**Background**

A firm rents out laser welding cells to fabrication shops, by the week or the month. It needs a six-axis robot arm that carries a fibre-laser welding head with filler wire. The units change site and operator often. They get bumped, are driven into their end stops, and are repaired where they stand.

**Goals**

- Payload 60 kg, welding head included, with its centre of mass up to 120 mm ahead of the tool flange and 100 mm off its axis.
- Reach 2,033 mm from the first axis to the wrist centre.
- At least 90°/s on the three main axes and 220°/s on the wrist axes.
- Work at any bearing round the base, with no dead sector.
- Repeatability ±0.1 mm.
- Any motor can be changed on site, and the axes zeroed again without measuring equipment.

**Constraints**

- 400 units a year.
- At most 1,000 kg, with welding equipment and whatever the arm stands on.
- The fixed base and its sockets fit within 1 × 1 m.
- The three main axes need mechanical end stops that spare the main structure.
- Tool flange to ISO 9409-1-100-6-M8.
- Given equipment: an angled optic, 80 mm square, with four M6 threads on 56 × 124 mm in its back; a wire feeder of 280 × 278 × 318 mm and 15 kg, with four M8 threads on 170 × 200 mm underneath; a fibre in a 33 mm sheath, a 52 mm hose and a 17 mm wire conduit.
- A separate cabinet, fed with 400 V three-phase, powers and controls the arm.
- Weld fume and spatter, 5 to 40 °C, two shifts.
- The maker has machining, turning, sheet-metal, welding, moulding and coating shops, and buys from foundries, forges, and gear, drive and electronics suppliers.

## Design

**What the shoulder has to hold**

The reach fixes the skeleton. I put the shoulder axis (A2) 350 mm out and 815 mm up, the elbow (A3) 850 mm further, and the wrist centre 820 mm along a forearm that lies 145 mm above the elbow. Stretched, that is 350 + 850 + √(820² + 145²) = 2,033 mm. The two links are nearly equal, so the arm also folds back close to its column.

The worst static case is the stretched arm, level. The flange is 170 mm beyond the wrist centre and the payload another 120 mm, so 60 kg acts 1.97 m from A2: 1,160 N m. I estimate 128 kg of link arm at 0.4 m, 91 kg of forearm with its motors at 0.8 m, and 42 kg of wrist at 1.5 m. Together A2 must hold about 3,000 N m all day.

A spring or gas counterbalance would relieve it, but it is one more wearing part on a machine that gets knocked. I try without. A servomotor of 22 N m at standstill, through a 141:1 reducer at 85 %, gives 2,640 N m: too little. At 185:1 it gives 3,460 N m, inside the reducer's 3,700. I rate the axis at 3,400 N m and 102°/s, at about 3,100 rpm. The same motor serves A1 and A3 at 141:1, geared for 128°/s; A1 is held to 100°/s for the sake of its stop. A3 needs about 900 N m of its rated 1,600.

All three use two-stage cycloidal reducers whose own bearings carry the next link, so a joint is two machined faces and two rings of screws. At full stretch, 0.1 mm is 0.043 mrad at A1, or 0.35° at its motor. A resolver on the motor can resolve that; lost motion in the reducer decides the rest.

**Iron below, aluminium above**

Base, column and link arm are ductile iron. It is about 2.4 times as stiff as aluminium for the same section, and any bend in these links is magnified at the tip. Forearm, wrist housing, fork and tilt housing are A356-T6. I put the forearm casting at some 30 kg; in iron it would add about 50 kg at the elbow, or 420 N m, and use up A2's margin.

At 400 a year I choose sand casting. Welded boxes would need many seams and a stress relief before machining, and steel dies for pieces this large want longer runs. Cores also give me the oil rooms: base, column and forearm are the gearboxes' sumps. In return the castings need 2° of draft, 3 mm of stock on machined faces, and openings for the cores. The link arm is a closed box with 10 mm walls, and the motor harness runs up inside it.

**Getting three drives into the wrist**

Motors in the wrist would be simplest mechanically. But three of 6 kg there would load A2 and A3, and their cables would have to survive a wrist that turns ±350° among spatter. I put all three behind the elbow, where they help to balance the forearm, and no wire enters the wrist.

Three concentric shafts run forward: a 40 mm tube for A4, a 30 mm tube for A5 and a 15 mm shaft for A6. The outer motors drive the tubes by toothed belts on 112.5 mm centres; the middle one drives the shaft through a bellows coupling. In the fork, nested mitre gears turn two of the drives outward, and belts under the side covers take them to the tilt axis. A last mitre pair turns A6 forward to the flange.

Each wrist motor gives 3.7 N m × 81 × 0.77 = 230 N m at its axis. The payload's centre lies at most √(290² + 100²) = 307 mm from the wrist centre, which asks 181 N m of A4 or A5, plus some 16 N m for the tilting parts. A6 sees 59 N m. Speeds are 260, 245 and 322°/s. The price is coupling: when A4 turns, the other two motors must follow, and the controller makes up for it.

The A6 shaft is long and thin. It runs at about 4,350 rpm, so it gets three needle bearings inside the A5 tube; I estimate its whirling speed at 5,800 rpm.

**More than one turn, with a stop**

A fixed stop block spanning 40°, met by a 36 mm dog at 182 mm radius, would leave only 309° of travel. I let the block slide 32.5° each way in a channel in the base, which gives ±187° to contact; the controller stops at ±185°. The block is HDPE between two steel shoes. At 25 MPa its 44 × 40 mm section bears 44 kN, against 6,000 N m / 0.182 m = 33 kN from the drive. Stretched and at the geared 128°/s the arm would hold about 1.7 kJ (½ × 700 kg m² × 2.23²), and the motor's rotor would add some 0.25 kJ. I expect the block to take 2 kJ as it crushes, so little would be spare; it is then replaced. A drive that still pushes adds 1 kJ in 30 mm of crushing, which is too much. So A1 is held to 100°/s, which brings arm and rotor down to 1.2 kJ, and its drive is set to cut out when the motor runs a twentieth slower than told. By then arm and rotor have lost a tenth of their energy, 0.12 kJ. Even against the drive's full 33 kN, the block's 44 kN takes that in 11 mm of crushing. The drive adds 33 kN × 11 mm = 0.4 kJ, which makes 1.6 kJ in all. At 40 °C, though, HDPE bears about a quarter less, some 33 kN, and no longer outdoes the drive: A1's peak torque must come down, or the block needs a plastic that stays stronger when warm. Fully crushed, it passes on 71 kN, which bends the dog with 400 MPa. So the dog's steel must be quenched and tempered, and the stress in the iron round it worked out.

A2 and A3 stop on polyurethane buffers. At A2 the peak torque makes 7,800 N m / 0.194 m = 40 kN, so each buffer leans on a cast horn and its screws carry no blow. At A3, 4,000 N m / 0.164 m = 24 kN is more than the friction of a buffer's two M10 screws holds. So one cast horn stands between the two buffers and backs both. The force acts some 25 mm up and bends the horn's root, about 40 × 70 mm, with under 20 MPa. Horn and rib add about 1.3 kg to the forearm, or 13 N m at A2. The screws pass through the pads, so a crash may still bend them. A hard stop may bring four times these forces. A3's horn then sees under 80 MPa, and its aluminium yields at about 165. A2's horn takes 160 kN some 27 mm up, or about 300 MPa at its root of 54 × 40 mm; the usual 500 MPa grade of ductile iron yields at about 300 MPa when so thick. That leaves nothing, and the root's milled corner is drawn sharp: the horns must get thicker, with a radius there.

**Hoses, wire and cables**

The 52 mm hose can't pass through the wrist, whose middle is full of shafts. So hose, fibre and wire conduit run outside, held by a cross bar and a mast, and hose and fibre have slack lying on the floor for A1. The feeder could stand on the floor, but then its conduit would wind up with A1. On the forearm it would cost A2 about 130 N m. It goes on a welded bracket on the column and turns with A1.

The motor harness lies in a loop between the base's pedestal and a sheet-steel drum, and rises through a slot in the column. Splitters and grommets close round the cables, so these go in whole, with their plugs on.

**Building and mending it**

The base stands on a 25 mm steel plate, with six M20 screws and two dowels. One dowel sits in a round hole and the other in a slot that points at it, so scatter in their 547 mm spacing can't jam the fit. Four M20 resin anchors, new at every site, tie the plate's corners to the floor: stretched, the arm pulls 3,000 N m over the front edge, and the other 550 kg hold back only about 1,900. I size them for a hard stop, which I take as four times A2's peak torque: 31,200 N m / 0.715 m over two anchors is 22 kN each. Set 120 mm deep in sound concrete at least 170 mm thick, each bears about 30 kN.

Assembly goes upward: base, sliding stop, drum, A1 reducer, column, A2 reducer, link arm, forearm. The wrist is built on the bench, slid in with its shafts and bolted to the nose. The belts are hung on their centre pulleys before the motor plate closes the back. Each outer motor then enters 5 mm nearer the middle and is levered out until its belt is taut.

Every motor comes off by its own flange screws, once the arm is propped and, on A2 and A3, the oil is drained. A6's coupling is first unclamped through a hole in the motor's mount. For zeroing, each joint has a sprung plunger over a notch on the adjoining link. A gauge read by a probe would need equipment that isn't part of the arm, so this one is pushed in by hand. The joint is jogged in small steps and stands still for each push. Pin and notch share a slim taper, 1 in 6 on each side: a joint that is 0.05 mm out leaves the plunger 0.3 mm high, and a ring on its stem shows that. At A1's 212 mm, 0.05 mm is 0.24 mrad, or 0.5 mm at full reach, so programmed seams need a check afterwards.

Most small pieces are turned, milled from plate, or laser-cut and folded. Motors, reducers, bearings, gears, belts and pulleys are bought.

**Check against the brief**

- Payload: met on static torque, except that A2 isn't shown yet. It is tightest, at about 3,000 of 3,400 N m on estimated masses, and the outside lines and their holders, still to be weighed, come on top.
- Reach: met, 2,033 mm.
- Speed: met by gearing; the slowest are A1, at the 100°/s its stop allows, and A5 at 245°/s. Top speed draws on peak torque and lasts a second or two.
- All-round working: met by the joint, ±185°. How the floor slack winds in is to be tested.
- Repeatability: to be tested.
- Motor change: met. Zeroing: met, by plungers that are part of the arm and need only a hand. How well they repeat is to be tested.
- Mass: met by estimate, 828 kg.
- Footprint: met, 858 × 760 mm over the sockets.
- Separate cabinet: met on the arm's side, by one socket for power and brakes and one for the resolvers.
- End stops: by the sums above met on A3, but not shown on A1 or in A2's horns, which need the changes and the sum named there; the crash on each and the screws of A3's buffers are to be tested.
- Flange: met, with six M8 on 100 mm, a 63 mm centring bore and an 8 mm dowel hole. Given equipment: missed in one point, the feeder's own supply cable. Its plug and current have to be had from the feeder's maker, and then a way has to be found for it past A1. The model also uses two dowel holes in the optic's back and threads in its sides and top, which the brief doesn't give; its maker has to confirm them.
- Fume, spatter, temperature and two-shift life: to be tested, above all on the fork's belts and the outside hoses.

Some weak spots stay open. The outside lines, not the joints, will limit how far A4 and A6 may turn in use; that range has to be found and set in the controller. The drills for the A2 and A3 motors' threads end within 1 mm of the oil rooms and may break through, which leaves the thread locker to seal them; they must go less deep, with a bottoming tap. Several cut and milled edges are drawn square and must be broken by hand.

The model that follows still lacks the feeder's supply cable and the changes named above to the end stops and the motors' threads, and this holds up its release.

design.py (build123d, millimetres) builds the pieces and their assembly, and ends with product, the parts list, where each made piece names the folder of its shop programs. Its other words: bodies: what moves as one, the first standing still; joins: how the copies of a body hold; joints: a tree, each at 0 in the pose drawn; stops: copies that meet at the end of a range; couples: gears, screws, belts and cables; followers: pushed along until they touch; cables: drawn only; order: each copy with the way it comes from, and how far; show: about six seconds of the product at work; stands: false if it is held, hung or bolted down; mounted: what a wall, door or bench holds; pushed: stays until it is moved on; yearly: how many are made in a year; spec: the ratings, loads, sizes and flows of such a product; drives: what moves each axis; tools: tool points with their payload. Part 1 of 5:

FILE: design.py
"""Six-axis arm of the 60 kg, 2033 mm class, dressed for fibre-laser welding with filler wire.

Every link is drawn in a frame of its own: X forward, Y to the robot's left, Z up, the origin on the axis that carries it.
"""
import math
from bisect import bisect
from collections import defaultdict
from functools import cache
from itertools import accumulate
from types import SimpleNamespace as Sizes

from build123d import *


def polar(r, degrees):
    return r * math.cos(math.radians(degrees)), r * math.sin(math.radians(degrees))


def ring(diameter, count, start=0):
    return [polar(diameter / 2, start + 360 * k / count) for k in range(count)]


def corners(long, wide, u=0, v=0):
    return [(u + a * long / 2, v + b * wide / 2) for a, b in ((1, 1), (-1, 1), (-1, -1), (1, -1))]


def along(places):
    return [(u, 0) for u in places]


# ---------------------------------------------------------------- axes
A2_OUT, A2_UP = 350, 815
LINK_LENGTH, ELBOW_OFFSET, FOREARM, HAND = 850, 145, 820, 170
POSE = {"A1": 0, "A2": -78, "A3": 120, "A4": 0, "A5": -42, "A6": 0}  # as the controller reads them
LIMITS = {"A1": (-185, 185), "A2": (-135, 35), "A3": (-120, 158), "A4": (-350, 350), "A5": (-119, 119), "A6": (-350, 350)}

# ---------------------------------------------------------------- shop standards
PITCH = {3: 0.5, 4: 0.7, 5: 0.8, 6: 1, 8: 1.25, 10: 1.5, 12: 1.75, 16: 2, 20: 2.5}
CLEARANCE = {3: 3.4, 4: 4.5, 5: 5.5, 6: 6.6, 8: 9, 10: 11, 12: 13.5, 16: 17.5, 20: 22}
CAP_HEAD = {3: (5.5, 2.5), 4: (7, 3), 5: (8.5, 4), 6: (10, 5), 8: (13, 6), 10: (16, 8), 12: (18, 10), 16: (24, 14), 20: (30, 17)}  # ISO 4762: head, key
BUTTON_HEAD = {4: (7.6, 2.2, 2.5), 5: (9.5, 2.75, 3), 6: (10.5, 3.3, 4), 8: (14, 4.4, 5)}  # ISO 7380: head, height, key
KEYS = {15: (5, 5, 3), 19: (6, 6, 3.5), 32: (10, 8, 5), 30: (5, 3, 1.9), 40: (5, 3, 1.9)}  # DIN 6885 by shaft: width, height, depth in the shaft; the thin tubes take the low form
DRILL_POINT = 140
STOCK = 3  # on the machined faces of castings
DRAFT = 0.035  # 2 degrees
LEAD_IN, RAMP = 0.5, 30  # a seat that an O-ring enters has a ramp of so many degrees
THIN_CORD, SQUEEZED = 1.5, 1.15  # the O-rings of the wrist
SLIP, PRESS, BEARING_FIT, GRINDING = 0.04, 0.02, 0.01, 1  # on the diameter
# Arm housing, wrist housing, fork and tilt housing come from the foundry in the temper T6.
# The screws of the reducers are of class 12.9, the other cap screws 10.9; all screws but the earth screws get thread locker.

# ---------------------------------------------------------------- motors and reducers
# IEC 60072 flanges FF215 and FF115. The mounting face is z = 0 and the shaft points to +Z.
MAIN_MOTOR = Sizes(flange=192, plate=14, square=172, corner=95, length=245, pilot=180, play=0.1, pilot_high=4, circle=215, screw=12, hole=14, shaft=32, shaft_long=58,
                   key=(8, 45), stator=156, rotor=90, journal=40, bearing=(80, 18))
WRIST_MOTOR = Sizes(flange=105, plate=10, square=96, corner=48.5, length=200, pilot=95, play=SLIP, pilot_high=3, circle=115, screw=6, hole=9, shaft=19, shaft_long=40,
                    key=(14, 22), stator=84, rotor=46, journal=20, bearing=(42, 12))
# The case's mounting face is z = 0; back and front are the ends of the case, face is the output's.
BIG_REDUCER = Sizes(flange=295, plate=25, circle=272, screws=12, screw=12, case=248, back=-62, front=38, output=212, face=55,
                    out_circle=145, out_screws=9, out_screw=16, bore=52, cranks=58)
ELBOW_REDUCER = Sizes(flange=238, plate=20, circle=218, screws=12, screw=10, case=198, back=-52, front=32, output=168, face=48,
                      out_circle=120, out_screws=9, out_screw=12, bore=52, cranks=50)
# In the wrist's units, races, seals and input_seals are where each bearing and each seal begins.
A4_REDUCER = Sizes(flange=158, plate=-10, circle=146, screws=8, screw=6, case=130, back=-10, front=52, output=110, face=74,
                   out_circle=86, out_screws=8, out_screw=8, grip=36, bore=58, races=(-3, 38), eccentric=24, seals=(-10,), input_seals=(-8, 44), input_seal=68)
A5_REDUCER = Sizes(flange=133, plate=-7, circle=123, screws=16, screw=5, case=113, back=-12, front=42, output=94, face=48,
                   out_circle=70, out_angles=(60, 90, 120, 240, 270, 300), out_screw=8, grip=20, bore=30, races=(-5, 24), eccentric=15, seals=(-12, 36), input_seals=(-6,), input_seal=42)
A6_REDUCER = Sizes(flange=156, plate=12, circle=141, screws=16, screw=5, case=125, back=-34, front=16, output=100, face=28,
                   out_circle=48, out_screws=6, out_screw=8, bore=28, races=(2,), eccentric=-8, seals=(), input_seals=(), spigot=14, tail=102)
RACE, UNIT_SEAL, CASE_GROOVE = 11, 6, 7  # widths of a bearing and of a seal, and how far the O-ring lies from the flange
RATIO = {"A1": 141, "A2": 185, "A3": 141, "A4": -81, "A5": -81, "A6": -81}
CRANK_GEAR, PINION_D, PINION_SLEEVE = 14, 30, 45
INPUT_SEAL = Sizes(d=60, wide=8, floor=21)  # under the motor's face
HUB_O_RING = Sizes(bore=90, cord=3, seat=2.3)

# ---------------------------------------------------------------- base
FLOOR_PLATE = Sizes(front=350, rear=-490, wide=760, thick=25, margin=45)
FOOT_REACH, FOOT_HIGH, FOOT_CIRCLE, FOOT_SPREAD, FOOT_DOWEL = 346, 40, 632, 8, 12  # of the three feet
FOOT_SLOT = Sizes(long=16, deep=19)  # under the right foot, along the line of the two dowels, so that the second only clocks the base
BASE_TOP, PEDESTAL_R, SKIRT_HIGH = 480, 160, 66
DRUM = Sizes(r=278, thick=2, low=SKIRT_HIGH, high=484, screw_heights=(84, 460), sweep=179.6, seam=-45, hole=7, hole_angles=(-45, 45),
             window=(64, 90, 170), window_r=20, ring=(30, 6))
A1_DRAIN = Sizes(angle=250, z=407, d=40)  # the drain, and the capped hole before it in the drum
STOP = Sizes(r=182, wide=56, deep=40, corner=6.5, half=20, travel=32.5, housing=66, buffer=44, dog=36, dog_long=43, spigot=40, spigot_long=48)  # sliding stop of A1

# ---------------------------------------------------------------- rotating column
PLATE_R, PLATE_RIM, PLATE_LOW, PLATE_UNDER, PLATE_TOP = 315, 12, 484, 491, 514
CABLE_SLOT = Sizes(x=-225, long=50, wide=84, flat=509, screws=[(-284, -56), (-284, 56)])
SLOT_MIDDLE = CABLE_SLOT.x - CABLE_SLOT.long / 2
# Two corrugated conduits, 35 and 25 inside, hold the six motor cables and the six resolver cables: outside, y in the slot, height in the drum's window
POWER_CONDUIT, DATA_CONDUIT = Sizes(d=40, y=17, z=152), Sizes(d=29, y=-22.5, z=194)
ARM_CONDUIT, CONDUIT_SLANT = 36, 20  # the one through the link arm; degrees at which the two enter the drum
A1_MOTOR_Z, A2_FACE, A2_MOTOR_Y, MOUTH_R = 585, -120, 35, 138
A2_ROOM_END, BOOT_WALL = A2_MOTOR_Y - 27, 14
# y, share of the flank's slant, radius round A2, x of toe and heel, x and z of the nape
SHOULDER = [(-92, 0, 174, 130, -164, -64, 646), (0, 0, 184, 142, -182, -76, 654), (65, 0.45, 177, 118, -150, -52, 649), (150, 1, 158, 18, -28, 42, 636)]
FLANK_SLANT = (0.12, 0.18)  # the flank falls back by so much toward the front and the top
FEEDER_PAD = Sizes(x=5, y=256, z=622, screws=(80, 30), size=106)
TOE_HOLE = Sizes(at=(357, 50, 580), looks=(9, 2, -10), d=66)  # the core's sand comes out here
RATING_PLATE = Sizes(x=168, z=636, long=100, high=80, thick=0.8)
A2_BUFFERS, A2_BUFFER_R = (-53, 153), 194  # degrees above forward
HORN = Sizes(behind=46, thick=36, wide=50, high=50, screws=along((-11, 11)))  # cast behind each buffer
RIB_POCKET = Sizes(behind=3, wide=62, root=110, knee=165, reach=202, floor=26, slant=22, corner=8)  # in the rib of the front horn
FEED_WEB = Sizes(wide=60, ends=((130, 600), (250, 660)))  # y and top; inside the boot, it feeds the A1 hub from the riser on the feeder's pad
A2_BUFFER = Sizes(wide=46, high=48, plate=10, pad=56)

# ---------------------------------------------------------------- link arm
LINK_FACE, LINK_PARTING, LINK_OUTSIDE, LINK_WALL = -175, -232, -331, 10
HUB_FLOOR = -194  # inside of the floor round each web, through which its riser feeds skirt and lug
# height above A2, half width, outer side
LINK_ROWS = [(-170, 170, -322), (130, 150, -326), (260, 135, -328), (450, 126, -328), (620, 118, -326), (740, 126, -322), (991, 141, -320)]
LOWER_HUB = Sizes(z=0, r=160, rim=-124, lug=-126, web=28, window=204, cover=236, reducer=BIG_REDUCER)
UPPER_HUB = Sizes(z=LINK_LENGTH, r=131, rim=-131, lug=-134, web=24, window=176, cover=208, reducer=ELBOW_REDUCER)
HARNESS_WINDOWS = Sizes(d=56, low=130, high=700)  # in the back and in the front of the link arm

# ---------------------------------------------------------------- arm
ARM_FRONT, ARM_REAR, ARM_WALL, A3_FACE, A3_MOTOR_Y = 350, -340, 10, -127, 60
# x, underside, top, half width, fullness
ARM_ROWS = [(-342, 56, 216, 170, 4.5), (-280, 52, 226, 163, 4.2), (-180, 44, 244, 138, 3.2), (-60, 36, 254, 113, 2.5), (100, 36, 254, 104, 2.2), (250, 41, 249, 103, 2), (353, 42, 248, 103, 2)]
BELT_WALL = (-284, -262)
NOSE_COLLAR = Sizes(rear=ARM_FRONT - 50, long=28, bore=142, aside=-3)  # inside the nose, behind its seat; it thickens toward the riser
# An outer motor enters its belt MOTOR_SLACK nearer the middle, is levered out against the lantern, and is screwed down within MOTOR_SLIDE of its place
ARM_BELT_SPAN, MOTOR_DROP, MOTOR_SLIDE, MOTOR_SLACK = 112.5, 17, 1.5, 5
MOTOR_OUT = math.sqrt(ARM_BELT_SPAN ** 2 - MOTOR_DROP ** 2)
WRIST_MOTORS = {"A4": (MOTOR_OUT, ELBOW_OFFSET - MOTOR_DROP), "A5": (-MOTOR_OUT, ELBOW_OFFSET - MOTOR_DROP), "A6": (0, ELBOW_OFFSET)}  # y, z
MOTOR_PLATE, MOTOR_WASHER, LANTERN = 12, 3, 76
LOAD_PAD, BAR_PAD = Sizes(x=-205, z=262, long=190, wide=100, screws=corners(150, 64)), Sizes(x=200, z=272, long=50, wide=130, screws=[(0, -45), (0, 45)])
A3_BUFFERS, A3_BUFFER_R = (0, 38), 164
A3_HORN = Sizes(near=143, far=183, high=40, behind=20)  # cast between the two buffers; it backs both
FIBRE_PAD = Sizes(x=292, y=108, screws=[(-16, 0), (16, 0)])
BELT_WINDOW = Sizes(x=-310, y=171, d=40)  # for guiding a belt on and measuring its tension

# ---------------------------------------------------------------- wrist, measured from its centre
WRIST_REAR, WRIST_CIRCLE, WRIST_FLANGE, FLANGE_WASHER = ARM_FRONT - FOREARM, 184, 18, 1.6
FORK_FACE = WRIST_REAR + A4_REDUCER.face
FORK_SIDE, FORK_GAP, FORK_THROAT, NECK_R = 88, 59, -190, 80
THROAT_BOSS = Sizes(x=-155, y=-50, z=39, d=28)  # inside the right cheek
CHEEK = [(0, 0, 76), (-302, 30, 36), (-302, -30, 36)]  # x, z, radius
IDLER = Sizes(at=(-82, 16.4), d=47, throw=2.5, high=15, seat=8.5)  # tensions the belt; it is set through the cover's cap
COVER_HIGH, COVER_ROOM, COVER_RIM, COVER_PLUG = 25, 20, 18, (*IDLER.at, 30)
RIM_SCREWS = [(x, side * z) for x, z in [(-32, 65), (-110, 62), (-188, 60), (-262, 57), (-329, 31)] for side in (1, -1)]
# Left and right; on the right the front screws stand outside the A5 reducer's flange
COVERS = {side: Sizes(screws=[polar(r, angle) for angle in (-60, 0, 60)] + RIM_SCREWS, seat=high, screw=long) for side, r, high, long in ((1, 66, 13, 20), (-1, 71, 7, 16))}
APEX = -290  # where the mitre gears of A5 and A6 meet
SLEEVE = Sizes(d=60, start=44, seat=76, end=82, flange=86, circle=73, seal=(18, 28, 7), seal_at=62)
A5_FACE, TILT_SIDE, NOSE, NOSE_R, NOSE_RING = -74, 56, 120, 79, 22
TOOL_FLANGE = Sizes(d=125, circle=100, screw=8, pilot=63, dowel=8)  # ISO 9409-1-100-6-M8

# ---------------------------------------------------------------- drive of the wrist
MODULE, BEVEL_FACE, BACKLASH = 2, 8, 0.16
SMALL_MITRE = Sizes(teeth=20, front=14, back=32, hub=26, bore=15, screw=(27, 5))  # front, back and set screw are measured from the apex
CROSS_MITRE = Sizes(teeth=28, front=24, back=SLEEVE.start, hub=30, bore=15, screw=(37, 5))
TUBE_MITRE = Sizes(teeth=28, front=24, back=56, hub=46, bore=30, screw=(46, 6))
BELT_PITCH, PITCH_LINE, BELT_WIDE, BELT_BACK = 5, 0.57, 12, 1.7  # HTD 5M
GROOVE = Sizes(deep=2.2, root=1.6, tip=0.48, mouth=4.2)  # ISO 13050 H5M: radii at root and tip, and the width over both tip radii
ARM_TEETH, WRIST_TEETH, ARM_PULLEY_FACE = 40, 32, 17
A5_BELT, A4_BELT = -340, -320  # x at which the pulleys' teeth begin
WRIST_PULLEY, PULLEY_WASHER, KEY_LONG = 20, 1.5, 14
A4_BEARING = BELT_WALL[0] + STOCK
THRUST = 4  # AXK 1528 between two washers
# Each hub on a tube is keyed; its set screw on a flat only keeps it in place
A4_TUBE = Sizes(d=40, bore=33, rear=-312, front=ARM_FRONT + 44, raw=(A4_BEARING + 15, ARM_FRONT - 28), flats=(-293, ARM_FRONT - 19), keys=(-296, ARM_FRONT - 15))
A5_TUBE = Sizes(d=30, bore=20, rear=-355, front=FOREARM + APEX - SMALL_MITRE.back - THRUST, raw=(A4_BELT + 7, FOREARM + FORK_FACE - 8),
                flats=(-348, FOREARM + APEX - TUBE_MITRE.screw[0]), keys=(-330, FOREARM + APEX - TUBE_MITRE.screw[0]))
CIRCLIP = Sizes(groove=28.6, wide=1.6, thick=1.5, d=36.5, face=FOREARM + FORK_FACE)  # DIN 471 30 x 1.5, the stop of the A5 tube's front bearing
A6_SHAFT = Sizes(d=15, rear=-385, front=FOREARM + APEX - SMALL_MITRE.front)
A6_INPUT = Sizes(bearing=50, shoulder=NOSE + A6_REDUCER.back, end=NOSE - 10)
# Sealed HK 1516 at the rear and deep in the tube, in 21 N6; NK 15/16 at the front, in 23 K6. On the three the A6 shaft whirls at 5800 rpm; it runs at 4350
NEEDLES = Sizes(cup=21, ring=23, wide=16, deep=240, drill=20.8, way=21.5)

# ---------------------------------------------------------------- zeroing
# With the link arm upright, the arm square to it and the other axes at 0, each gauge's pin stands over a notch on the next link, and is pushed in by hand.
# Pin and notch have the same taper; the pin sits 2.1 deep in the notch, after a stroke of 3.1
GAUGE, NOTCH = Sizes(gap=1, tip=1.4, shank=2.4, pin=3, long=32, stroke=3.1), Sizes(d=6, long=7, deep=2.7, mouth=2.1, floor=1.2)
POST = Sizes(d=18, spigot=12, axis=26, high=35, flat=6.5, reach=20)
GAUGE_BAR = Sizes(wide=16, thick=8, tail=-65, nose=9, screws=along((-58, -45)))

# ---------------------------------------------------------------- connector box
BOX = Sizes(x=-390, long=164, wide=372, high=212, thick=4, earth=(48, -45), screws=corners(50, 170, 32), lid_screws=(-50, 50))
BOARD = Sizes(long=150, wide=100, thick=1.6, lift=12, hole=3.2, holes=[*corners(140, 90), (0, -27), (16, 44)], inlet=(0, 38), plugs=[(21 * k - 52.5, -38) for k in range(6)])

# ---------------------------------------------------------------- welding head, in the frame of the tilt housing
BEAM_X, HEAD_HALF, HEAD_LOW, COLLIMATOR_Z, FIBRE_Y = 284, 40, -100, 202, 322  # wire and gas meet the beam 293 under the A6 line
ADAPTER, HEAD_PLATE = 18, 12
SPACER_SCREWS, HEAD_SCREWS = corners(102, 59), corners(56, 124, 0, -18)
SPACER_DOWELS, HEAD_DOWELS = ring(84, 2, 30), [(0, 44), (0, -80)]
RAIL = Sizes(rear=246, front=400, z=-77, high=36, thick=10, screws=(256, 309), bar_screws=(342, 376), clamp=279)
SENSOR_BAR = Sizes(rear=320, front=488, high=22, thick=8, slot=36)
NOZZLE = Sizes(x=304, z=-180, lean=10, long=56, screws=[(322, -146), (331, -134)])
HOSE = Sizes(start=(368, 62, 216), heading=140, r=270, rise=52, fall=38, d=58, rib=66, pitch=9)
SPRING_PATH = [(BEAM_X, FIBRE_Y, COLLIMATOR_Z), (268, 400, 208), (234, 470, 210), (176, 535, 193), (94, 572, 155), (-10, 574, 119), (-140, 536, 96)]

# ---------------------------------------------------------------- wire feeder and hose holders
FEEDER = Sizes(x=-120, y=411, z=680, long=280, wide=278, high=318, screws=corners(170, 200), torch=(-76, 146), nipple=(12, 88))
FEEDER_ARM, FEEDER_BEAM = Sizes(size=50, wall=4, long=275), Sizes(wide=40, high=30, wall=3, long=300)
CROSS_BAR = Sizes(size=30, right=-160, left=380, clamp=362, mast_screws=(-145, -110))
HOSE_D, SHEATH_D, CONDUIT_D = 52, 33, 17
MAST = Sizes(y=-85, high=58, thick=6, neck=40, clamps=(45, -22))


# ================================================================ sketches
WAYS = {"+X": (1, 0, 0), "-X": (-1, 0, 0), "+Y": (0, 1, 0), "-Y": (0, -1, 0), "+Z": (0, 0, 1), "-Z": (0, 0, -1)}


def facing(way, x=0, y=0, z=0):
    """The plane through a point that looks that way; its first axis is X, or Y if it looks along X."""
    return Plane((x, y, z), x_dir=WAYS["+Y" if "X" in way else "+X"], z_dir=WAYS[way])


def chain(arcs):
    """The face inside a round of corners, each one point or the three points of an arc."""
    edges = []
    for this, following in zip(arcs, arcs[1:] + arcs[:1]):
        if len(this) == 3:
            edges.append(Edge.make_three_point_arc(*this))
        if (this[-1] - following[0]).length > 1e-6:
            edges.append(Edge.make_line(this[-1], following[0]))
    return Face(Wire(edges))


def outline(points):
    """The face inside corners (u, v), or (u, v, radius) where they are rounded."""
    arcs = []
    for k, point in enumerate(points):
        here = Vector(*point[:2])
        if len(point) == 2 or not point[2]:
            arcs.append([here])
            continue
        back, on = ((Vector(*points[i % len(points)][:2]) - here).normalized() for i in (k - 1, k + 1))
        half = math.acos(back.dot(on)) / 2
        leg, bulge = point[2] / math.tan(half), point[2] / math.sin(half) - point[2]
        arcs.append([here + back * leg, here + (back + on).normalized() * bulge, here + on * leg])
    return chain(arcs)


def oblong(long, wide, radius=0, u=0, v=0):
    return outline([(*corner, radius) for corner in corners(long, wide, u, v)])


def disc(d, u=0, v=0):
    return Face(Wire.make_circle(d / 2, Plane((u, v, 0))))


def belted(circles, more=0):
    """The face inside a band that runs anticlockwise round circles (u, v, radius); a circle with a negative radius presses it in from outside."""
    normals = [math.degrees(math.atan2(b[1] - a[1], b[0] - a[0]) - math.acos((a[2] - b[2]) / math.dist(a[:2], b[:2]))) for a, b in zip(circles, circles[1:] + circles[:1])]
    sweeps = [(normals[k - 1], (normals[k] - normals[k - 1]) % 360 - 360 * (circle[2] < 0)) for k, circle in enumerate(circles)]
    return chain([[Vector(u, v) + Vector(*polar(r + more, start + turn * part)) for part in (0, 0.5, 1)] for (u, v, r), (start, turn) in zip(circles, sweeps)])


def sector(r, wide, half, radius):
    """A curved strip about the origin, half degrees to each side of the first axis, with round corners."""
    strip = chain([[Vector(*polar(r + side * wide / 2, side * half * k)) for k in (-1, 0, 1)] for side in (1, -1)])
    return strip.fillet_2d(radius, strip.vertices())


# ================================================================ features; turned, raised, lofted and machined work on the open BuildPart
def turned(profile, plane=Plane.XY, mode=Mode.ADD):
    """Revolves corners (radius, height) about the plane's normal."""
    revolve(plane.location * (Plane.XZ * outline(profile)), Axis(plane.origin, plane.z_dir), mode=mode)


def raised(face, plane, high, mode=Mode.ADD):
    extrude(plane * face, abs(high), dir=plane.z_dir * math.copysign(1, high), mode=mode)


def lofted(plane, levels, ruled=True, mode=Mode.ADD):
    """Lofts through (height above the plane, face)."""
    add(Solid.make_loft([(plane.offset(high) * face).outer_wire() for high, face in levels], ruled), mode=mode)


def cut_of(kind, plane, depth, spots=((0, 0),), **sizes):
    return Sizes(kind=kind, plane=plane, depth=depth, spots=list(spots), **sizes)


def tapped(plane, spots, m, depth):
    return cut_of("tap", plane, depth, spots, d=m, drill=m - PITCH[m], drill_depth=depth + 3 * PITCH[m])


def drilled(plane, spots, d, depth, reamed=False):
    return cut_of("ream" if reamed else "drill", plane, depth, spots, d=d, drill=round(d - 0.2, 1) if reamed else d, drill_depth=depth + reamed)


def port(plane, wall, m=8):
    """A thread for a plug, drilled on through the wall."""
    return cut_of("tap", plane, m + 4, d=m, drill=m - PITCH[m], drill_depth=wall)


def seat(plane, d, depth, spots=((0, 0),), fit=False, cored=0, above=0, ramp=0):
    """A round recess with a flat floor. A fit has a lead-in, or a ramp so wide for an O-ring; cored is the hole that is there before; above is the stock over the plane."""
    return cut_of("seat", plane, depth, spots, d=d, fit=fit, cored=cored, above=above, lead=ramp or LEAD_IN, slope=RAMP if ramp else 45)


def faced(plane, face, above=STOCK + 1):
    """A flat that is open all round."""
    return cut_of("face", plane, 0, face=face, above=above)


def pocket(plane, face, depth, cutter, above=0, repeat=1):
    return cut_of("pocket", plane, depth, face=face, cutter=cutter, above=above, repeat=repeat)


def machined(cuts):
    """Takes the holes, seats, flats and pockets out of the piece."""
    for cut in cuts:
        if cut.kind in ("face", "pocket"):
            tool = Solid.extrude(Pos(0, 0, -cut.depth) * cut.face, (0, 0, cut.depth + cut.above))
            count = getattr(cut, "repeat", 1)
            add([cut.plane.location * Rot(0, 0, 360 * k / count) * tool for k in range(count)], mode=Mode.SUBTRACT)
            continue
        r = cut.d / 2
        if cut.kind == "seat":
            mouth = [(r, -cut.lead / math.tan(math.radians(cut.slope))), (r + cut.lead, 0)] if cut.fit else [(r, cut.above)]
            profile = [(0, -cut.depth), (r, -cut.depth), *mouth, (0, mouth[-1][1])]
        else:
            core = cut.drill / 2
            tip = cut.drill_depth + core / math.tan(math.radians(getattr(cut, "point", DRILL_POINT) / 2))
            step = [(core, -cut.depth), (r, -cut.depth)] if core < r else []
            profile = [(0, -tip), (core, -cut.drill_depth), *step, (r, 0), (0, 0)]
        tool = Solid.revolve(Plane.XZ * outline(profile), 360, Axis.Z)
        add([cut.plane.location * Pos(*spot) * tool for spot in cut.spots], mode=Mode.SUBTRACT)


def annulus(outer, inner):
    return Face(Wire.make_circle(outer / 2), [Wire.make_circle(inner / 2)])


# ================================================================ flowing bodies
def cross_section(x, y0, y1, z0, z1, n, mid, slope):
    """The outline across X at x: y0 to y1 wide at height mid, z0 to z1 high. n, above and below: 2 an ellipse, 6 nearly square. Both halves lean in by slope."""
    y, half, edges = (y0 + y1) / 2, (y1 - y0) / 2, []
    for high, power in zip((z1 - mid, z0 - mid), n):
        lean = min(slope * abs(high), 0.6 * half)
        turns = [k * math.pi / 400 for k in range(401)]
        rise = [abs(math.sin(t)) ** (2 / power) if 0 < k < 400 else 0 for k, t in enumerate(turns)]
        fine = [Vector(x, y + (half - lean * r) * math.copysign(abs(math.cos(t)) ** (2 / power), math.cos(t)), mid + high * r) for t, r in zip(turns, rise)]
        run = [0, *accumulate((b - a).length for a, b in zip(fine, fine[1:]))]
        spots = [(bisect(run, s := run[-1] * k / 12) - 1, s) for k in range(1, 12)]
        points = [fine[0], *(fine[i] + (fine[i + 1] - fine[i]) * ((s - run[i]) / (run[i + 1] - run[i])) for i, s in spots), fine[-1]]
        ways = [Vector(0, -lean, way * high).normalized() * (run[-1] / 12) for way in (1, -1)]
        edges.append(Edge.make_spline(points, ways, parameters=list(range(13)), scale=False))
    return Wire(edges)


def barrel(row, depth):
    """Rows that close an end round Z."""
    x, y0, y1, z0, z1, n, mid = row
    parts = [(f, 1 - (1 - f) ** 4 * 1.3) for f in (0.12, 0.2, 0.3, 0.4, 0.5, 0.6, 0.7, 0.8, 0.87, 0.93, 0.97, 0.99, 1)]
    return [(x + depth * (1 - math.sqrt(1 - f * f)), y0 * f, y1 * f, mid + (z0 - mid) * g, mid + (z1 - mid) * g, n, mid) for f, g in parts]


def even(rows, count):
    """Rows at even steps, on curves that pass through the given ones and never overshoot them."""
    flat = [(*r[:5], *r[5], r[6]) for r in rows]
    steps = [math.hypot(b[0] - a[0], max(abs(v - u) for u, v in zip(a[1:5], b[1:5]))) for a, b in zip(flat, flat[1:])]
    rates = [[(v - u) / h for u, v in zip(a, b)] for a, b, h in zip(flat, flat[1:], steps)]
    slopes = [rates[0], *([2 * p * q / (p + q) if p * q > 0 else 0 for p, q in zip(a, b)] for a, b in zip(rates, rates[1:])), rates[-1]]
    out = []
    for i in range(count):
        s, k = i * sum(steps) / (count - 1), 0
        while k < len(steps) - 1 and s > steps[k]:
            s, k = s - steps[k], k + 1
        t, h = s / steps[k], steps[k]
        r = [(1 + 2 * t) * (1 - t) ** 2 * a + t * (1 - t) ** 2 * h * p + t * t * (3 - 2 * t) * b + t * t * (t - 1) * h * q
             for a, b, p, q in zip(flat[k], flat[k + 1], slopes[k], slopes[k + 1])]
        out.append((*r[:5], (r[5], r[6]), r[7]))
    return out


def flowing(rows, plane, count):
    """A smooth solid along the plane's X through rows (x, y0, y1, z0, z1, n, mid), with draft to both sides of mid."""
    rows = even(rows, count)
    near = [(rows[max(k - 1, 0)], rows[min(k + 1, count - 1)]) for k in range(count)]
    steep = [min(math.hypot(1, max(abs(b[1] - a[1]), abs(b[2] - a[2])) / (b[0] - a[0])), 4) for a, b in near]
    return Solid.make_loft([plane * cross_section(*row, DRAFT * s) for row, s in zip(rows, steep)])


# ================================================================ faces that take a motor or a reducer
def case_spots(r):
    return ring(r.circle, r.screws, 180 / r.screws)


def output_spots(r):
    return [polar(r.out_circle / 2, angle) for angle in r.out_angles] if r is A5_REDUCER else ring(r.out_circle, r.out_screws, 180 / r.out_screws)


def motor_spots(m):
    return ring(m.circle, 4, 45)


def motor_seat(plane, cored):
    m = MAIN_MOTOR
    return [pocket(plane, oblong(m.flange + 4, m.flange + 4, 36), 0, 20, above=STOCK + 1), seat(plane, m.pilot, m.pilot_high + 1, fit=True, cored=cored),
            tapped(plane, motor_spots(m), m.screw, 19)]


def input_seal_seat(plane, start, cored=0):
    return seat(plane.offset(-start), INPUT_SEAL.d, INPUT_SEAL.floor - start, fit=True, cored=cored)


def earth_point(plane, above):
    """A bare spot with a thread of its own."""
    return [seat(plane, 32, 0, above=above), tapped(plane, [(0, 0)], 6, 9)]


def post_hole(plane, depth=POST.spigot + 0.5):
    return cut_of("ream", plane, depth, d=POST.spigot, drill=POST.spigot - 0.2, drill_depth=depth + 0.5, point=118)


def before_post(plane):
    """The top of the notch pin that the gauge in this post meets."""
    return Plane(plane.location * facing("+X", -POST.reach, 0, POST.axis).location)


def bar_slot(plane):
    return [pocket(plane, oblong(40, GAUGE_BAR.wide + SLIP, 4.5, GAUGE_BAR.tail + 19.5), 0, 8, above=4), tapped(plane, GAUGE_BAR.screws, 5, 10)]


def notch_hole(plane):
    return cut_of("ream", plane, NOTCH.long, d=NOTCH.d - PRESS, drill=NOTCH.d - 0.2, drill_depth=NOTCH.long, point=118)


def case_seat(plane, r, depth, thread):
    return [seat(plane, r.case, depth, fit=True, cored=r.case - 16, ramp=1.5), tapped(plane, case_spots(r), r.screw, thread)]


def buffer_spots(radius, angles):
    return [polar(radius + side * 12, angle) for angle in angles for side in (-1, 1)]


def buffer_rib(plane, radius, angle, high, aside=0):
    """The rib that carries a stop buffer: from the parting up to the joint's face, and fading out on the other side."""
    pad = lambda more, inward=0: Rot(0, 0, angle) * oblong(90 + 2 * more, 32 + abs(aside) + 2 * more, 12 + more, radius - 17 - inward, aside / 2)
    lofted(plane, [(-45, pad(0, 52)), (0, pad(0.6 * DRAFT * high)), (high, pad(0))])


# ================================================================ base frame
BASE_FACE = facing("+Z", z=BASE_TOP)
FOOT_SPOTS = [polar(FOOT_CIRCLE / 2, angle + side * FOOT_SPREAD) for angle in (0, 120, 240) for side in (-1, 1)]
FOOT_DOWELS = ring(FOOT_CIRCLE, 3)[1:]
DRUM_SCREWS = (0, 90, 180, 270)
BASE_DRAINS = drilled(facing("+Z", z=36), [polar(230, angle) for angle in (82, 150, 210, 278)], 8, 16)  # hold the casting on the mill, and drain the trough


def radial(angle, r, z):
    """The plane that looks away from the Z axis at that angle."""
    return Plane((*polar(r, angle), z), x_dir=(0, 0, 1), z_dir=(*polar(1, angle), 0))


A1_OIL = tapped(radial(A1_DRAIN.angle, PEDESTAL_R + 4, A1_DRAIN.z), [(0, 0)], 8, 32)
A1_NOTCH = Plane(Rot(0, 0, 27) * Pos(0, -212, BASE_TOP + 2))


@cache
def base_outside():
    with BuildPart() as part:
        # Skirt, rim for the drum, trough for the cable loop, and the flared pedestal
        turned([(0, -STOCK), (291, -STOCK), (288, SKIRT_HIGH, 4), (DRUM.r, SKIRT_HIGH), (DRUM.r - 0.7, 100), (265, 100, 4), (260, 36, 16),
                (192, 36, 30), (PEDESTAL_R + 9, 240, 200), (PEDESTAL_R, BASE_TOP + STOCK), (0, BASE_TOP + STOCK)])
        toe = FOOT_REACH - FOOT_CIRCLE / 2
        foot = [(*polar(270, -19), 10), (*polar(FOOT_CIRCLE / 2, -FOOT_SPREAD), toe), (*polar(FOOT_CIRCLE / 2, FOOT_SPREAD), toe), (*polar(270, 19), 10)]
        for angle in (0, 120, 240):
            lofted(Plane.XY.rotated((0, 0, angle)), [(-STOCK, belted(foot)), (FOOT_HIGH, belted(foot, -2)), (FOOT_HIGH + STOCK, belted(foot, -5))])
        # Ledge for the connector box
        lofted(Plane.XY, [(-STOCK, oblong(146, 220, 20, -331)), (FOOT_HIGH + STOCK, oblong(142, 216, 18, -331))])
        # Housing of the stop channel
        lofted(Plane.XY, [(30, sector(185, 92, STOP.housing + 4, 10)), (BASE_TOP + STOCK, sector(181, 82, STOP.housing, 10))])
    return part.part


@cache
def base_rooms():
    with BuildPart() as hollow:
        turned([(0, -40), (250, -40), (252, -STOCK), (250, 22, 12), (180, 22, 30), (PEDESTAL_R - 4, 240, 200), (PEDESTAL_R - 10, 385, 20), (0, 385)])
        lofted(Plane.XY, [(10, sector(177, 84, STOP.housing - 1, 10)), (375, sector(173, 76, STOP.housing - 4, 10))])
        lofted(Plane.XY, [(360, sector(182, 54, STOP.housing - 5, 10)), (BASE_TOP - STOP.deep - 14, sector(182, 52, STOP.housing - 6, 10))])
    with BuildPart() as sump:
        r = BIG_REDUCER.case / 2 - STOCK
        turned([(0, 400), (144, 400, 12), (144, 432, 8), (r, 445), (r, BASE_TOP + STOCK), (r - 2, BASE_TOP + 45), (0, BASE_TOP + 45)])
    return [hollow.part, sump.part]


@cache
def base_cuts():
    feet, wide = facing("+Z", z=FOOT_HIGH), FOOT_DOWEL + SLIP
    slot = belted([(0, side * (FOOT_SLOT.long - wide) / 2, wide / 2) for side in (1, -1)])
    return [faced(facing("-Z"), belted([(0, 0, FOOT_REACH + 2), (-380, 90, 30), (-380, -90, 30)]) - disc(490)),
            pocket(feet, oblong(126, 240, 11, -359), 0, 20, above=STOCK + 1), tapped(facing("+Z", BOX.x, 0, FOOT_HIGH), [*BOX.screws, BOX.earth], 6, 14),
            *(tapped(radial(angle, DRUM.r, DRUM.screw_heights[0]), [(0, 0)], 6, 18) for angle in DRUM_SCREWS),
            faced(BASE_FACE, annulus(452, 230)),
            *case_seat(BASE_FACE, BIG_REDUCER, 42, 24), A1_OIL, notch_hole(A1_NOTCH),
            pocket(BASE_FACE, sector(STOP.r, STOP.wide, STOP.half + STOP.travel, STOP.corner), STOP.deep, 12),
            pocket(BASE_FACE, sector(STOP.r, STOP.dog + 4, STOP.housing + 6, STOP.corner), STOP.deep, 12),
            seat(feet, 40, 0, FOOT_SPOTS, above=STOCK + 1), drilled(feet, FOOT_SPOTS, CLEARANCE[20], FOOT_HIGH + 1),
            drilled(feet.offset(STOCK), FOOT_DOWELS[:1], wide, FOOT_HIGH + 2 * STOCK, reamed=True),
            pocket(facing("-Z", *FOOT_DOWELS[1]), slot, FOOT_SLOT.deep, 10)]


def make_base_frame():
    with BuildPart() as part:
        add(base_outside())
        add(base_rooms(), mode=Mode.SUBTRACT)
        machined([BASE_DRAINS, *base_cuts()])
    return part.part


# ================================================================ rotating column
A1_OUTPUT = facing("-Z", z=BASE_TOP + BIG_REDUCER.face)
A1_MOTOR = facing("+Z", z=A1_MOTOR_Z)
A2_CASE, A2_MOTOR = facing("-Y", A2_OUT, A2_FACE, A2_UP), facing("+Y", A2_OUT, A2_MOTOR_Y, A2_UP)
A2_LINE = facing("+Y", A2_OUT, 0, A2_UP)
FEEDER_FACE = facing("+Y", FEEDER_PAD.x, FEEDER_PAD.y, FEEDER_PAD.z)
SLOT_FLAT, DOG_SEAT = facing("+Z", z=CABLE_SLOT.flat), facing("-Z", -STOP.r, 0, PLATE_UNDER + 2)
RATING_FACE = Plane((RATING_PLATE.x, SHOULDER[-1][0] - FLANK_SLANT[0] * (RATING_PLATE.x - A2_OUT) - FLANK_SLANT[1] * (RATING_PLATE.z - A2_UP), RATING_PLATE.z),
                    x_dir=(1, -FLANK_SLANT[0], 0), z_dir=(FLANK_SLANT[0], 1, FLANK_SLANT[1]))
COLUMN_SPLITTER = facing("+Z", -130, -205, PLATE_TOP - 7)
A2_OIL = tapped(A2_MOTOR.offset(STOCK), ring(226, 4), 8, 33)  # fill, level and drain
PLATE_HOLES = drilled(facing("+Z", z=PLATE_TOP), [polar(262, angle) for angle in (115, 150, 200, 235, 270, 305)], 8, 28)  # hold the casting on the mill
COLUMN_EARTH = facing("+Z", -195, -150, PLATE_TOP - 7)
# Oil is pumped in at the drain until it shows here, 34 above the upper main bearing; a tenth of a litre is then let out again
A1_VENT = port(facing("-Y", 12, -175, A1_OUTPUT.origin.Z + 14), 160, 16)
A1_GAUGE = A1_NOTCH.offset(26)
A1_GAUGE_THREAD = tapped(A1_GAUGE, [(0, 0)], 8, 20)
A2_POST = Plane((0, -104, 178), x_dir=WAYS["+Y"], z_dir=WAYS["+Z"])  # about A2
A2_GAUGE = Plane(Pos(A2_OUT, 0, A2_UP) * A2_POST.location)
HORN_SIDES = list(zip(A2_BUFFERS, (-1, 1)))
HORN_FACES = [Plane(A2_CASE.location * Rot(0, 0, angle) * facing("-Y" if side > 0 else "+Y", A2_BUFFER_R, side * HORN.behind, HORN.high - A2_BUFFER.high / 2).location)
              for angle, side in HORN_SIDES]


def behind_buffer(angle, side, start, end, wide, radius):
    """A patch on the A2 face, from start to end behind a buffer's angle."""
    return Rot(0, 0, angle) * oblong(wide, end - start, radius, A2_BUFFER_R, side * (start + end) / 2)


def horn_back(face):
    return Plane(face.offset(-HORN.thick).origin, x_dir=face.x_dir, z_dir=-face.z_dir)


def dog_boss(mode=Mode.ADD):
    top = DOG_SEAT.origin.Z + STOP.spigot_long + 14
    turned([(0, PLATE_UNDER), (34, PLATE_UNDER), (34, top, 10), (0, top)], facing("+Z", -STOP.r), mode)


def rib_pocket(wall):
    """The bay of the gear room that cores out the rib under the front horn; with a wall, the iron that keeps the oil in it."""
    p, plane = RIB_POCKET, Plane(A2_CASE.location * Rot(0, 0, A2_BUFFERS[0]) * Plane.XZ.location)
    reach, floor, roof, radius = p.reach + wall, wall - p.floor, A2_FACE - A2_ROOM_END - wall, 12 + wall
    with BuildPart() as room:
        profile = outline([(p.root, floor - 30, radius), (p.root, roof, radius), (p.knee + wall / 4, roof, radius), (reach, roof + p.slant + wall / 2, radius),
                           (reach, floor, radius), (p.knee, floor, radius)])
        raised(profile, plane.offset(p.behind - wall), p.wide + 2 * wall)
        fillet(room.faces().filter_by(plane).edges(), p.corner + wall)
    return room.part


def shoulder_section(row, inset, shift):
    y, slant, r, toe, heel, x, z = row
    band = belted([(heel, 450, 50), (toe, 450, 50), (A2_OUT, A2_UP, r), (x, z, 70)]).outer_wire()
    points = [band @ (k / 48) + Vector(0, 0, inset).cross(band % (k / 48)) for k in range(48)]
    points = [Vector(p.X, y + shift - slant * (FLANK_SLANT[0] * (p.X - A2_OUT) + FLANK_SLANT[1] * (p.Y - A2_UP)), p.Y) for p in points]
    return Wire([Edge.make_spline(points, periodic=True, parameters=list(range(49)))])


def shoulder(wall):
    """The boot that rises from the plate to the barrel round A2; with a wall, the room inside it."""
    edge = [(16 - across, along) for across, along in (polar(16, angle) for angle in (0, 20, 40, 60, 80))]
    sunk = edge[-1][1] + wall
    right = [shoulder_section(SHOULDER[0], wall + inset, sunk - rise) for inset, rise in edge]
    left = [shoulder_section(SHOULDER[-1], wall + inset, rise - sunk) for inset, rise in edge]
    middle = [right[0], *(shoulder_section(row, wall, 0) for row in SHOULDER[1:-1]), left[0]]
    skin = [face for wires in (right[::-1], middle, left) for face in Shell.make_loft(wires).faces()]
    with BuildPart() as part:
        add(Solid(Shell([Face(right[-1]), *skin, Face(left[-1])])))
        split(bisect_by=Plane.XY.offset(PLATE_TOP + 1 if wall else PLATE_TOP - 12), keep=Keep.TOP)
    return part.part


def foot_blend(boot):
    """The blend between the boot and the plate."""
    low, high = (section(boot, Plane.XY.offset(PLATE_TOP + z), mode=Mode.PRIVATE).faces()[0].outer_wire() for z in (0, 22))
    rounds = [[], [], []]
    for k in range(72):
        foot, inward = low @ (k / 72), Vector(0, 0, 1).cross(low % (k / 72))
        inward *= math.copysign(1, -inward.dot(foot))
        crest = high.closest_points(foot)[0]
        for points, point in zip(rounds, (foot - inward * 20 - Vector(0, 0, 8), (foot * 0.75 + crest * 0.25) - inward * 4, crest + inward * 2.5)):
            points.append(point)
    return Solid.make_loft([Wire([Edge.make_spline(points, periodic=True, parameters=list(range(73)))]) for points in rounds])


@cache
def column_outside():
    with BuildPart() as part:
        # The plate has a round rim, and its top falls to both sides of the parting
        middle, edge = (PLATE_LOW + PLATE_TOP) / 2, PLATE_R + 5
        turned([(0, PLATE_LOW), (PLATE_R, PLATE_LOW, PLATE_RIM), (PLATE_R, PLATE_TOP + 1, PLATE_RIM + 4), (0, PLATE_TOP + 1)])
        raised(outline([(-edge, 0), (edge, 0), (edge, PLATE_TOP - 6), (0, PLATE_TOP), (-edge, PLATE_TOP - 6)]), facing("+X", -edge), 2 * edge, Mode.INTERSECT)
        add(boot := shoulder(0))
        add(foot_blend(boot))
        turned([(0, middle), (176, middle), (166, 545, 14), (130, 556, 6), (127, A1_MOTOR_Z + STOCK), (0, A1_MOTOR_Z + STOCK)])
        turned([(0, A2_FACE - STOCK), (156, A2_FACE - STOCK), (159, -60), (0, -60)], A2_LINE)
        for angle, side in HORN_SIDES:
            buffer_rib(A2_CASE.offset(A2_FACE), A2_BUFFER_R, angle, STOCK - A2_FACE, side * (HORN.behind + HORN.thick - 10))
            horn = lambda more: behind_buffer(angle, side, HORN.behind - 2 - more, HORN.behind + HORN.thick + 2 + more, HORN.wide + 2 * more, 9 + more)
            lofted(A2_CASE, [(0, horn(2)), (HORN.high, horn(0))])
        # Ridge for the A2 gauge, and the bosses of the A1 vent and the stop dog
        lofted(A2_CASE, [(A2_FACE, oblong(32, 42, 4, 0, 161)), (-2, oblong(28, 38, 4, 0, 161))])
        turned([(0, -60), (19, -60), (17, 0, 3), (0, 0)], A1_VENT.plane)
        dog_boss()
        size = FEEDER_PAD.size + 8
        lofted(FEEDER_FACE, [(-150, oblong(size + 40, size + 14, 24)), (STOCK, oblong(size, size, 12))])
        # Rib from the feeder's pad down to the plate: distance from the pad's face, width, and its upper and lower edge under the pad's middle
        lofted(FEEDER_FACE, [(y, oblong(wide, low - top, 9, 0, (top + low) / 2)) for y, wide, top, low in ((-70, 50, 40, 124), (-24, 46, 48, 122), (26, 38, 100, 121))])
    return part.part


@cache
def column_rooms():
    with BuildPart() as hollow:
        add(shoulder(BOOT_WALL))
        turned([(0, -100), (176, -100), (176, A2_MOTOR_Y + STOCK, 10), (0, A2_MOTOR_Y + STOCK)], A2_LINE, Mode.SUBTRACT)
        turned([(0, A2_MOTOR_Y + 30), (MOUTH_R + 4, A2_MOTOR_Y + 30), (MOUTH_R - 3, 240), (0, 240)], A2_LINE)
        turned([(0, 500), (174, 500), (166, 545, 10), (152, 556), (152, A1_MOTOR_Z + STOCK), (0, A1_MOTOR_Z + STOCK)], mode=Mode.SUBTRACT)
        dog_boss(Mode.SUBTRACT)
        add(rib_pocket(BOOT_WALL), mode=Mode.SUBTRACT)
        lofted(Plane.XZ, [(-y, oblong(FEED_WEB.wide, top - PLATE_LOW, 20, FEEDER_PAD.x, (top + PLATE_LOW) / 2)) for y, top in FEED_WEB.ends], mode=Mode.SUBTRACT)
        # The well of the A1 motor
        turned([(0, A1_MOTOR_Z + STOCK), (143, A1_MOTOR_Z + STOCK), (145, 910), (0, 925)])
        turned([(0, 640), (125, 650), (125, 790), (0, 800)], facing("+Z", -60))
    with BuildPart() as gear_room:
        r = BIG_REDUCER.case / 2 - STOCK
        turned([(0, -170), (r - 2, -170), (r, A2_FACE - STOCK), (r, -84), (150, -72, 8), (164, A2_ROOM_END, 12), (0, A2_ROOM_END)], A2_LINE)
        add(rib_pocket(0))
    with BuildPart() as underside:
        top = A1_OUTPUT.origin.Z - 5
        lip = PLATE_R - PLATE_RIM
        turned([(0, 400), (lip, 440), (lip, PLATE_LOW), (DRUM.r + 12, PLATE_LOW), (DRUM.r + 8, PLATE_UNDER, 4), (154, PLATE_UNDER, 4), (152, top, 8), (0, top)])
    return [hollow.part, gear_room.part, underside.part]


def toe_hole():
    with BuildPart() as hole:
        raised(disc(TOE_HOLE.d), Plane(TOE_HOLE.at, z_dir=TOE_HOLE.looks).offset(-22), 26)
    return hole.part


@cache
def column_cuts():
    r = BIG_REDUCER
    return [seat(A1_OUTPUT.offset(5), r.output, 5, fit=True), seat(A1_OUTPUT, r.bore, 55), seat(A1_OUTPUT, HUB_O_RING.bore + 2 * HUB_O_RING.cord, HUB_O_RING.seat, cored=r.bore),
            drilled(A1_OUTPUT, output_spots(r), CLEARANCE[r.out_screw], 30),
            *motor_seat(A1_MOTOR, r.bore), input_seal_seat(A1_MOTOR, 5, r.bore), seat(A1_MOTOR.offset(-5), 26, 17, output_spots(r)),
            *(pocket(A2_CASE, behind_buffer(*horn, HORN.behind - long, HORN.behind, 92, 11), 0, 20, above=high) for horn in HORN_SIDES for long, high in ((24, HORN.high + 1), (76, STOCK + 1))),
            *(pocket(A2_CASE.offset(14), behind_buffer(*horn, HORN.behind + HORN.thick, HORN.behind + HORN.thick + 24, 80, 11), 0, 20, above=HORN.high - 13) for horn in HORN_SIDES),
            *(drilled(horn_back(face), HORN.screws, CLEARANCE[8], HORN.thick + 1) for face in HORN_FACES),
            pocket(A2_CASE, annulus(332, 216), 0, 20, above=STOCK + 1), *case_seat(A2_CASE, r, 42, 24),
            pocket(A2_CASE, oblong(56, 24, 11, 0, A2_POST.origin.Z + 12), 27, 20), post_hole(A2_GAUGE), A1_VENT,
            *motor_seat(A2_MOTOR, 0), input_seal_seat(A2_MOTOR, 5), seat(A2_MOTOR.offset(-INPUT_SEAL.floor), r.bore, 12),
            faced(FEEDER_FACE, oblong(120, 120, 10)), tapped(FEEDER_FACE, corners(*FEEDER_PAD.screws), 10, 18),
            pocket(SLOT_FLAT, oblong(64, 140, 9, -300), 0, 16, above=14), tapped(SLOT_FLAT, CABLE_SLOT.screws, 6, 11),
            pocket(facing("-Z", z=PLATE_LOW), oblong(104, CABLE_SLOT.wide, 12, CABLE_SLOT.x - 52), 36, 16, above=1),
            seat(DOG_SEAT, STOP.spigot + 10, 0, above=5), seat(DOG_SEAT, STOP.spigot, STOP.spigot_long + 1, fit=True),
            seat(A1_GAUGE, 26, 0, above=5), A1_GAUGE_THREAD,
            seat(COLUMN_SPLITTER, 32, 0, above=5), tapped(COLUMN_SPLITTER, [(0, 0)], 8, 19), *earth_point(COLUMN_EARTH, 6)]


def make_rotating_column():
    with BuildPart() as part:
        add(column_outside())
        add([*column_rooms(), toe_hole()], mode=Mode.SUBTRACT)
        machined([A2_OIL, PLATE_HOLES, *column_cuts()])
    return part.part


def make_rating_plate():
    with BuildPart() as part:
        raised(oblong(RATING_PLATE.long, RATING_PLATE.high, 3), Plane.XY, RATING_PLATE.thick)
    return part.part

# ================================================================ link arm
HUBS = (LOWER_HUB, UPPER_HUB)
A3_GAUGE = Plane((0, -112, -119), x_dir=WAYS["+Y"], z_dir=WAYS["-Z"])  # on the arm
LINK_NOTCHES = [before_post(A2_POST), Plane(Pos(0, 0, LINK_LENGTH) * before_post(A3_GAUGE).location)]  # in the two lugs
LINK_EARTH = facing("-Y", 0, LINK_FACE - LOWER_HUB.web, 38)


def link_beam(wall):
    rows = [(z, wall - half, half - wall, outer + wall, LINK_FACE - 3 - wall, (5, 3.6), LINK_PARTING) for z, half, outer in LINK_ROWS]
    first, last = (rows[0][0] + wall, *rows[0][1:]), (rows[-1][0] - wall, *rows[-1][1:])
    return flowing([*barrel(first, first[2]), *rows[1:-1], *barrel(last, -last[2])[::-1]], Plane((0, 0, 0), x_dir=(0, 0, 1), z_dir=(0, 1, 0)), 40)


@cache
def link_outside():
    with BuildPart() as part:
        add(link_beam(0))
        for hub, lug in zip(HUBS, (A2_BUFFER_R, -A3_BUFFER_R)):
            line, skirt = facing("+Y", z=hub.z), hub.reducer.flange / 2 + 2
            turned([(0, LINK_PARTING), (hub.r + 4, LINK_PARTING), (hub.r, hub.rim, 4), (skirt + 2, hub.rim, 3), (skirt, LINK_FACE + 5, 5), (0, LINK_FACE + 5)], line)
            turned([(0, LINK_FACE + 5), (38, LINK_FACE + 5), (32, LINK_FACE - 10, 4), (0, LINK_FACE - 10)], line, Mode.SUBTRACT)
            turned([(0, LINK_OUTSIDE - STOCK), (hub.cover / 2 + 2, LINK_OUTSIDE - STOCK), (hub.cover / 2 + 12, -270), (0, -270)], line)
            # The lug that meets the stop buffers
            pad = lambda more: oblong(56 + 2 * more, abs(lug) + 22 + more - (skirt + 4), 4, 0, -math.copysign(abs(lug) + 22 + more + skirt + 4, lug) / 2)
            lofted(line, [(-190, pad(14)), (-172, pad(3)), (hub.lug, pad(0))])
    return part.part


@cache
def link_rooms():
    with BuildPart() as hollow:
        add(link_beam(LINK_WALL))
        for hub in HUBS:
            line, web, r = facing("+Y", z=hub.z), LINK_FACE - hub.web - STOCK, hub.reducer.output / 2
            turned([(0, web), (r, web, 8), (r + 10, HUB_FLOOR, 8), (hub.r - 4, HUB_FLOOR, 6), (hub.r + 12, -170), (0, -170)], line, Mode.SUBTRACT)
            turned([(0, -330), (hub.cover / 2 + 6, -330), (hub.cover / 2 - 4, -302), (0, -302)], line, Mode.SUBTRACT)
            turned([(0, -375), (hub.window / 2 - 2, -375), (hub.window / 2 + 2, -275), (0, -275)], line)
        for way, z in (("-X", HARNESS_WINDOWS.low), ("+X", HARNESS_WINDOWS.high)):
            turned([(0, 90), (HARNESS_WINDOWS.d / 2, 90), (HARNESS_WINDOWS.d / 2, 190), (0, 198)], facing(way, 0, LINK_PARTING, z))
    return [hollow.part]


def hub_drains(hub):
    return tapped(facing("-Y", 0, LINK_FACE - hub.web - STOCK, hub.z), ring(36, 2), 8, hub.web - 4)


def cover_spots(hub):
    return ring(hub.cover - 14, 6)


@cache
def link_cuts():
    cuts = []
    for hub in HUBS:
        r, face, outside = hub.reducer, facing("+Y", 0, LINK_FACE, hub.z), facing("-Y", 0, LINK_OUTSIDE, hub.z)
        cuts += [seat(face.offset(5), r.output, 5, fit=True), drilled(face, output_spots(r), CLEARANCE[r.out_screw], hub.web + STOCK + 1),
                 seat(face, HUB_O_RING.bore + 2 * HUB_O_RING.cord, HUB_O_RING.seat),
                 faced(outside, annulus(hub.cover + 10, hub.window - 6)), tapped(outside, cover_spots(hub), 5, 10),
                 seat(facing("-Y", 0, LINK_FACE - hub.web, hub.z), CAP_HEAD[r.out_screw][0] + 4, 0, output_spots(r), above=STOCK + 1)]
    return [*cuts, *earth_point(LINK_EARTH, STOCK + 1), *map(notch_hole, LINK_NOTCHES)]


def make_link_arm():
    with BuildPart() as part:
        add(link_outside())
        add(link_rooms(), mode=Mode.SUBTRACT)
        machined([*map(hub_drains, HUBS), *link_cuts()])
    return part.part


# ================================================================ arm housing
WRIST_SCREWS = ring(WRIST_CIRCLE, 8, 22.5)
A3_CASE, A3_MOTOR = facing("-Y", y=A3_FACE), facing("+Y", y=A3_MOTOR_Y)
A4_LINE = facing("+X", z=ELBOW_OFFSET)
ARM_NOSE, ARM_BACK = A4_LINE.offset(ARM_FRONT), facing("-X", ARM_REAR, 0, ELBOW_OFFSET)
MOTOR_SPOTS = {axis: (y, ELBOW_OFFSET - z) for axis, (y, z) in WRIST_MOTORS.items()}  # on the arm's back
PLATE_SCREWS = [(side * y, v) for y, v in ((100, -48), (58, -55), (50, 73)) for side in (1, -1)]
FIBRE_FACE = facing("+Y", FIBRE_PAD.x, FIBRE_PAD.y, ELBOW_OFFSET)
BELT_FACES = [facing(way, BELT_WINDOW.x, side * BELT_WINDOW.y, WRIST_MOTORS["A4"][1] + 11) for way, side in (("+Y", 1), ("-Y", -1))]
PLATE_DOWELS = [(-79, -52), (79, -52)]
A3_OIL = [tapped(plane, [(0, 0)], 8, 20) for plane in (facing("-Z", 0, -20, -132), facing("-X", -132, -20))]  # drain and fill
WALL_HOLES = drilled(facing("-X", BELT_WALL[0], 0, ELBOW_OFFSET), ring(120, 2), 8, 24)  # hold the casting on the mill
ARM_SPLITTER = facing("-Z", -250, 0, 46)


def arm_beam(wall):
    rows = [(x, low + wall, top - wall, wall - half, half - wall, (n, n), 0) for x, low, top, half, n in ARM_ROWS]
    return flowing(rows, Plane.XZ, 20)


def elbow_web(wall):
    """The gusset between the barrel round A3 and the underside of the arm."""
    gusset = lambda toe, nose: outline([(0, 0), (toe - wall, wall - toe), (nose - wall, 72 + wall), (0, 110)])
    lofted(Plane.XZ, [(wall - 58, gusset(82, 178)), (0, gusset(92, 250)), (58 - wall, gusset(82, 178))])


def between_buffers(behind, more=0, radius=0):
    """A patch on the A3 face between the two buffers; it begins so far behind the middle of each."""
    half, near, far = math.radians(A3_BUFFERS[1] - A3_BUFFERS[0]) / 2, A3_HORN.near - more, A3_HORN.far + more
    low, high = ((u * math.sin(half) - behind) / math.cos(half) for u in (near, far))
    return Rot(0, 0, sum(A3_BUFFERS) / 2) * outline([(near, -low, radius), (far, -high, radius), (far, high, radius), (near, low, radius)])


def elbow_gear_room(wall):
    """The belly of the barrel; it is flat under the wrist's shafts."""
    with BuildPart() as room:
        turned([(0, -62 - wall), (116 + wall, -62 - wall, 10), (116 + wall, 33 + wall, 10), (0, 33 + wall)], facing("+Y"))
        split(bisect_by=Plane.XY.offset(92 + 1.6 * wall), keep=Keep.BOTTOM)
    return room.part


@cache
def arm_outside():
    with BuildPart() as part:
        add(arm_beam(0))
        turned([(0, A3_FACE - STOCK), (120, A3_FACE - STOCK), (122, -75, 3), (128, -75, 3), (132, 0), (128, A3_MOTOR_Y + 12), (0, A3_MOTOR_Y + 12)], facing("+Y"))
        elbow_web(0)
        for angle, side in zip(A3_BUFFERS, (1, -1)):
            buffer_rib(Plane.XZ, A3_BUFFER_R, angle, STOCK - A3_FACE, side * 46)
        lofted(A3_CASE, [(0, between_buffers(A3_HORN.behind - 4, 2, 8)), (A3_HORN.high, between_buffers(A3_HORN.behind - 2, 0, 6))])
        for pad in (LOAD_PAD, BAR_PAD):
            side = lambda more: oblong(pad.long + 2 * more, 70 + 2 * more, 4, pad.x, pad.z + STOCK - 35)
            lofted(Plane.XZ, [(-pad.wide / 2, side(0)), (0, side(2)), (pad.wide / 2, side(0))])
        boss = lambda more: oblong(32 + 2 * more, 20 + 2 * more, 4, ARM_SPLITTER.origin.X, ARM_SPLITTER.origin.Z - STOCK + 10)
        lofted(Plane.XZ, [(-15, boss(0)), (0, boss(0.6)), (15, boss(0))])
        lofted(FIBRE_FACE, [(-14, oblong(70, 42, 14)), (STOCK, oblong(62, 34, 10))])
        for face in BELT_FACES:
            turned([(0, -16), (29, -16), (26, STOCK), (0, STOCK)], face)
        # The scoop that clears the A3 motor
        turned([(0, -11), (68, -11, 4), (74, STOCK), (130, STOCK, 4), (156, 80), (0, 80)], A3_MOTOR, Mode.SUBTRACT)
    return part.part


def belt_room():
    return belted([(*spot, 40) for spot in MOTOR_SPOTS.values()]) + belted([(0, -18, 40), (0, 40, 36)])
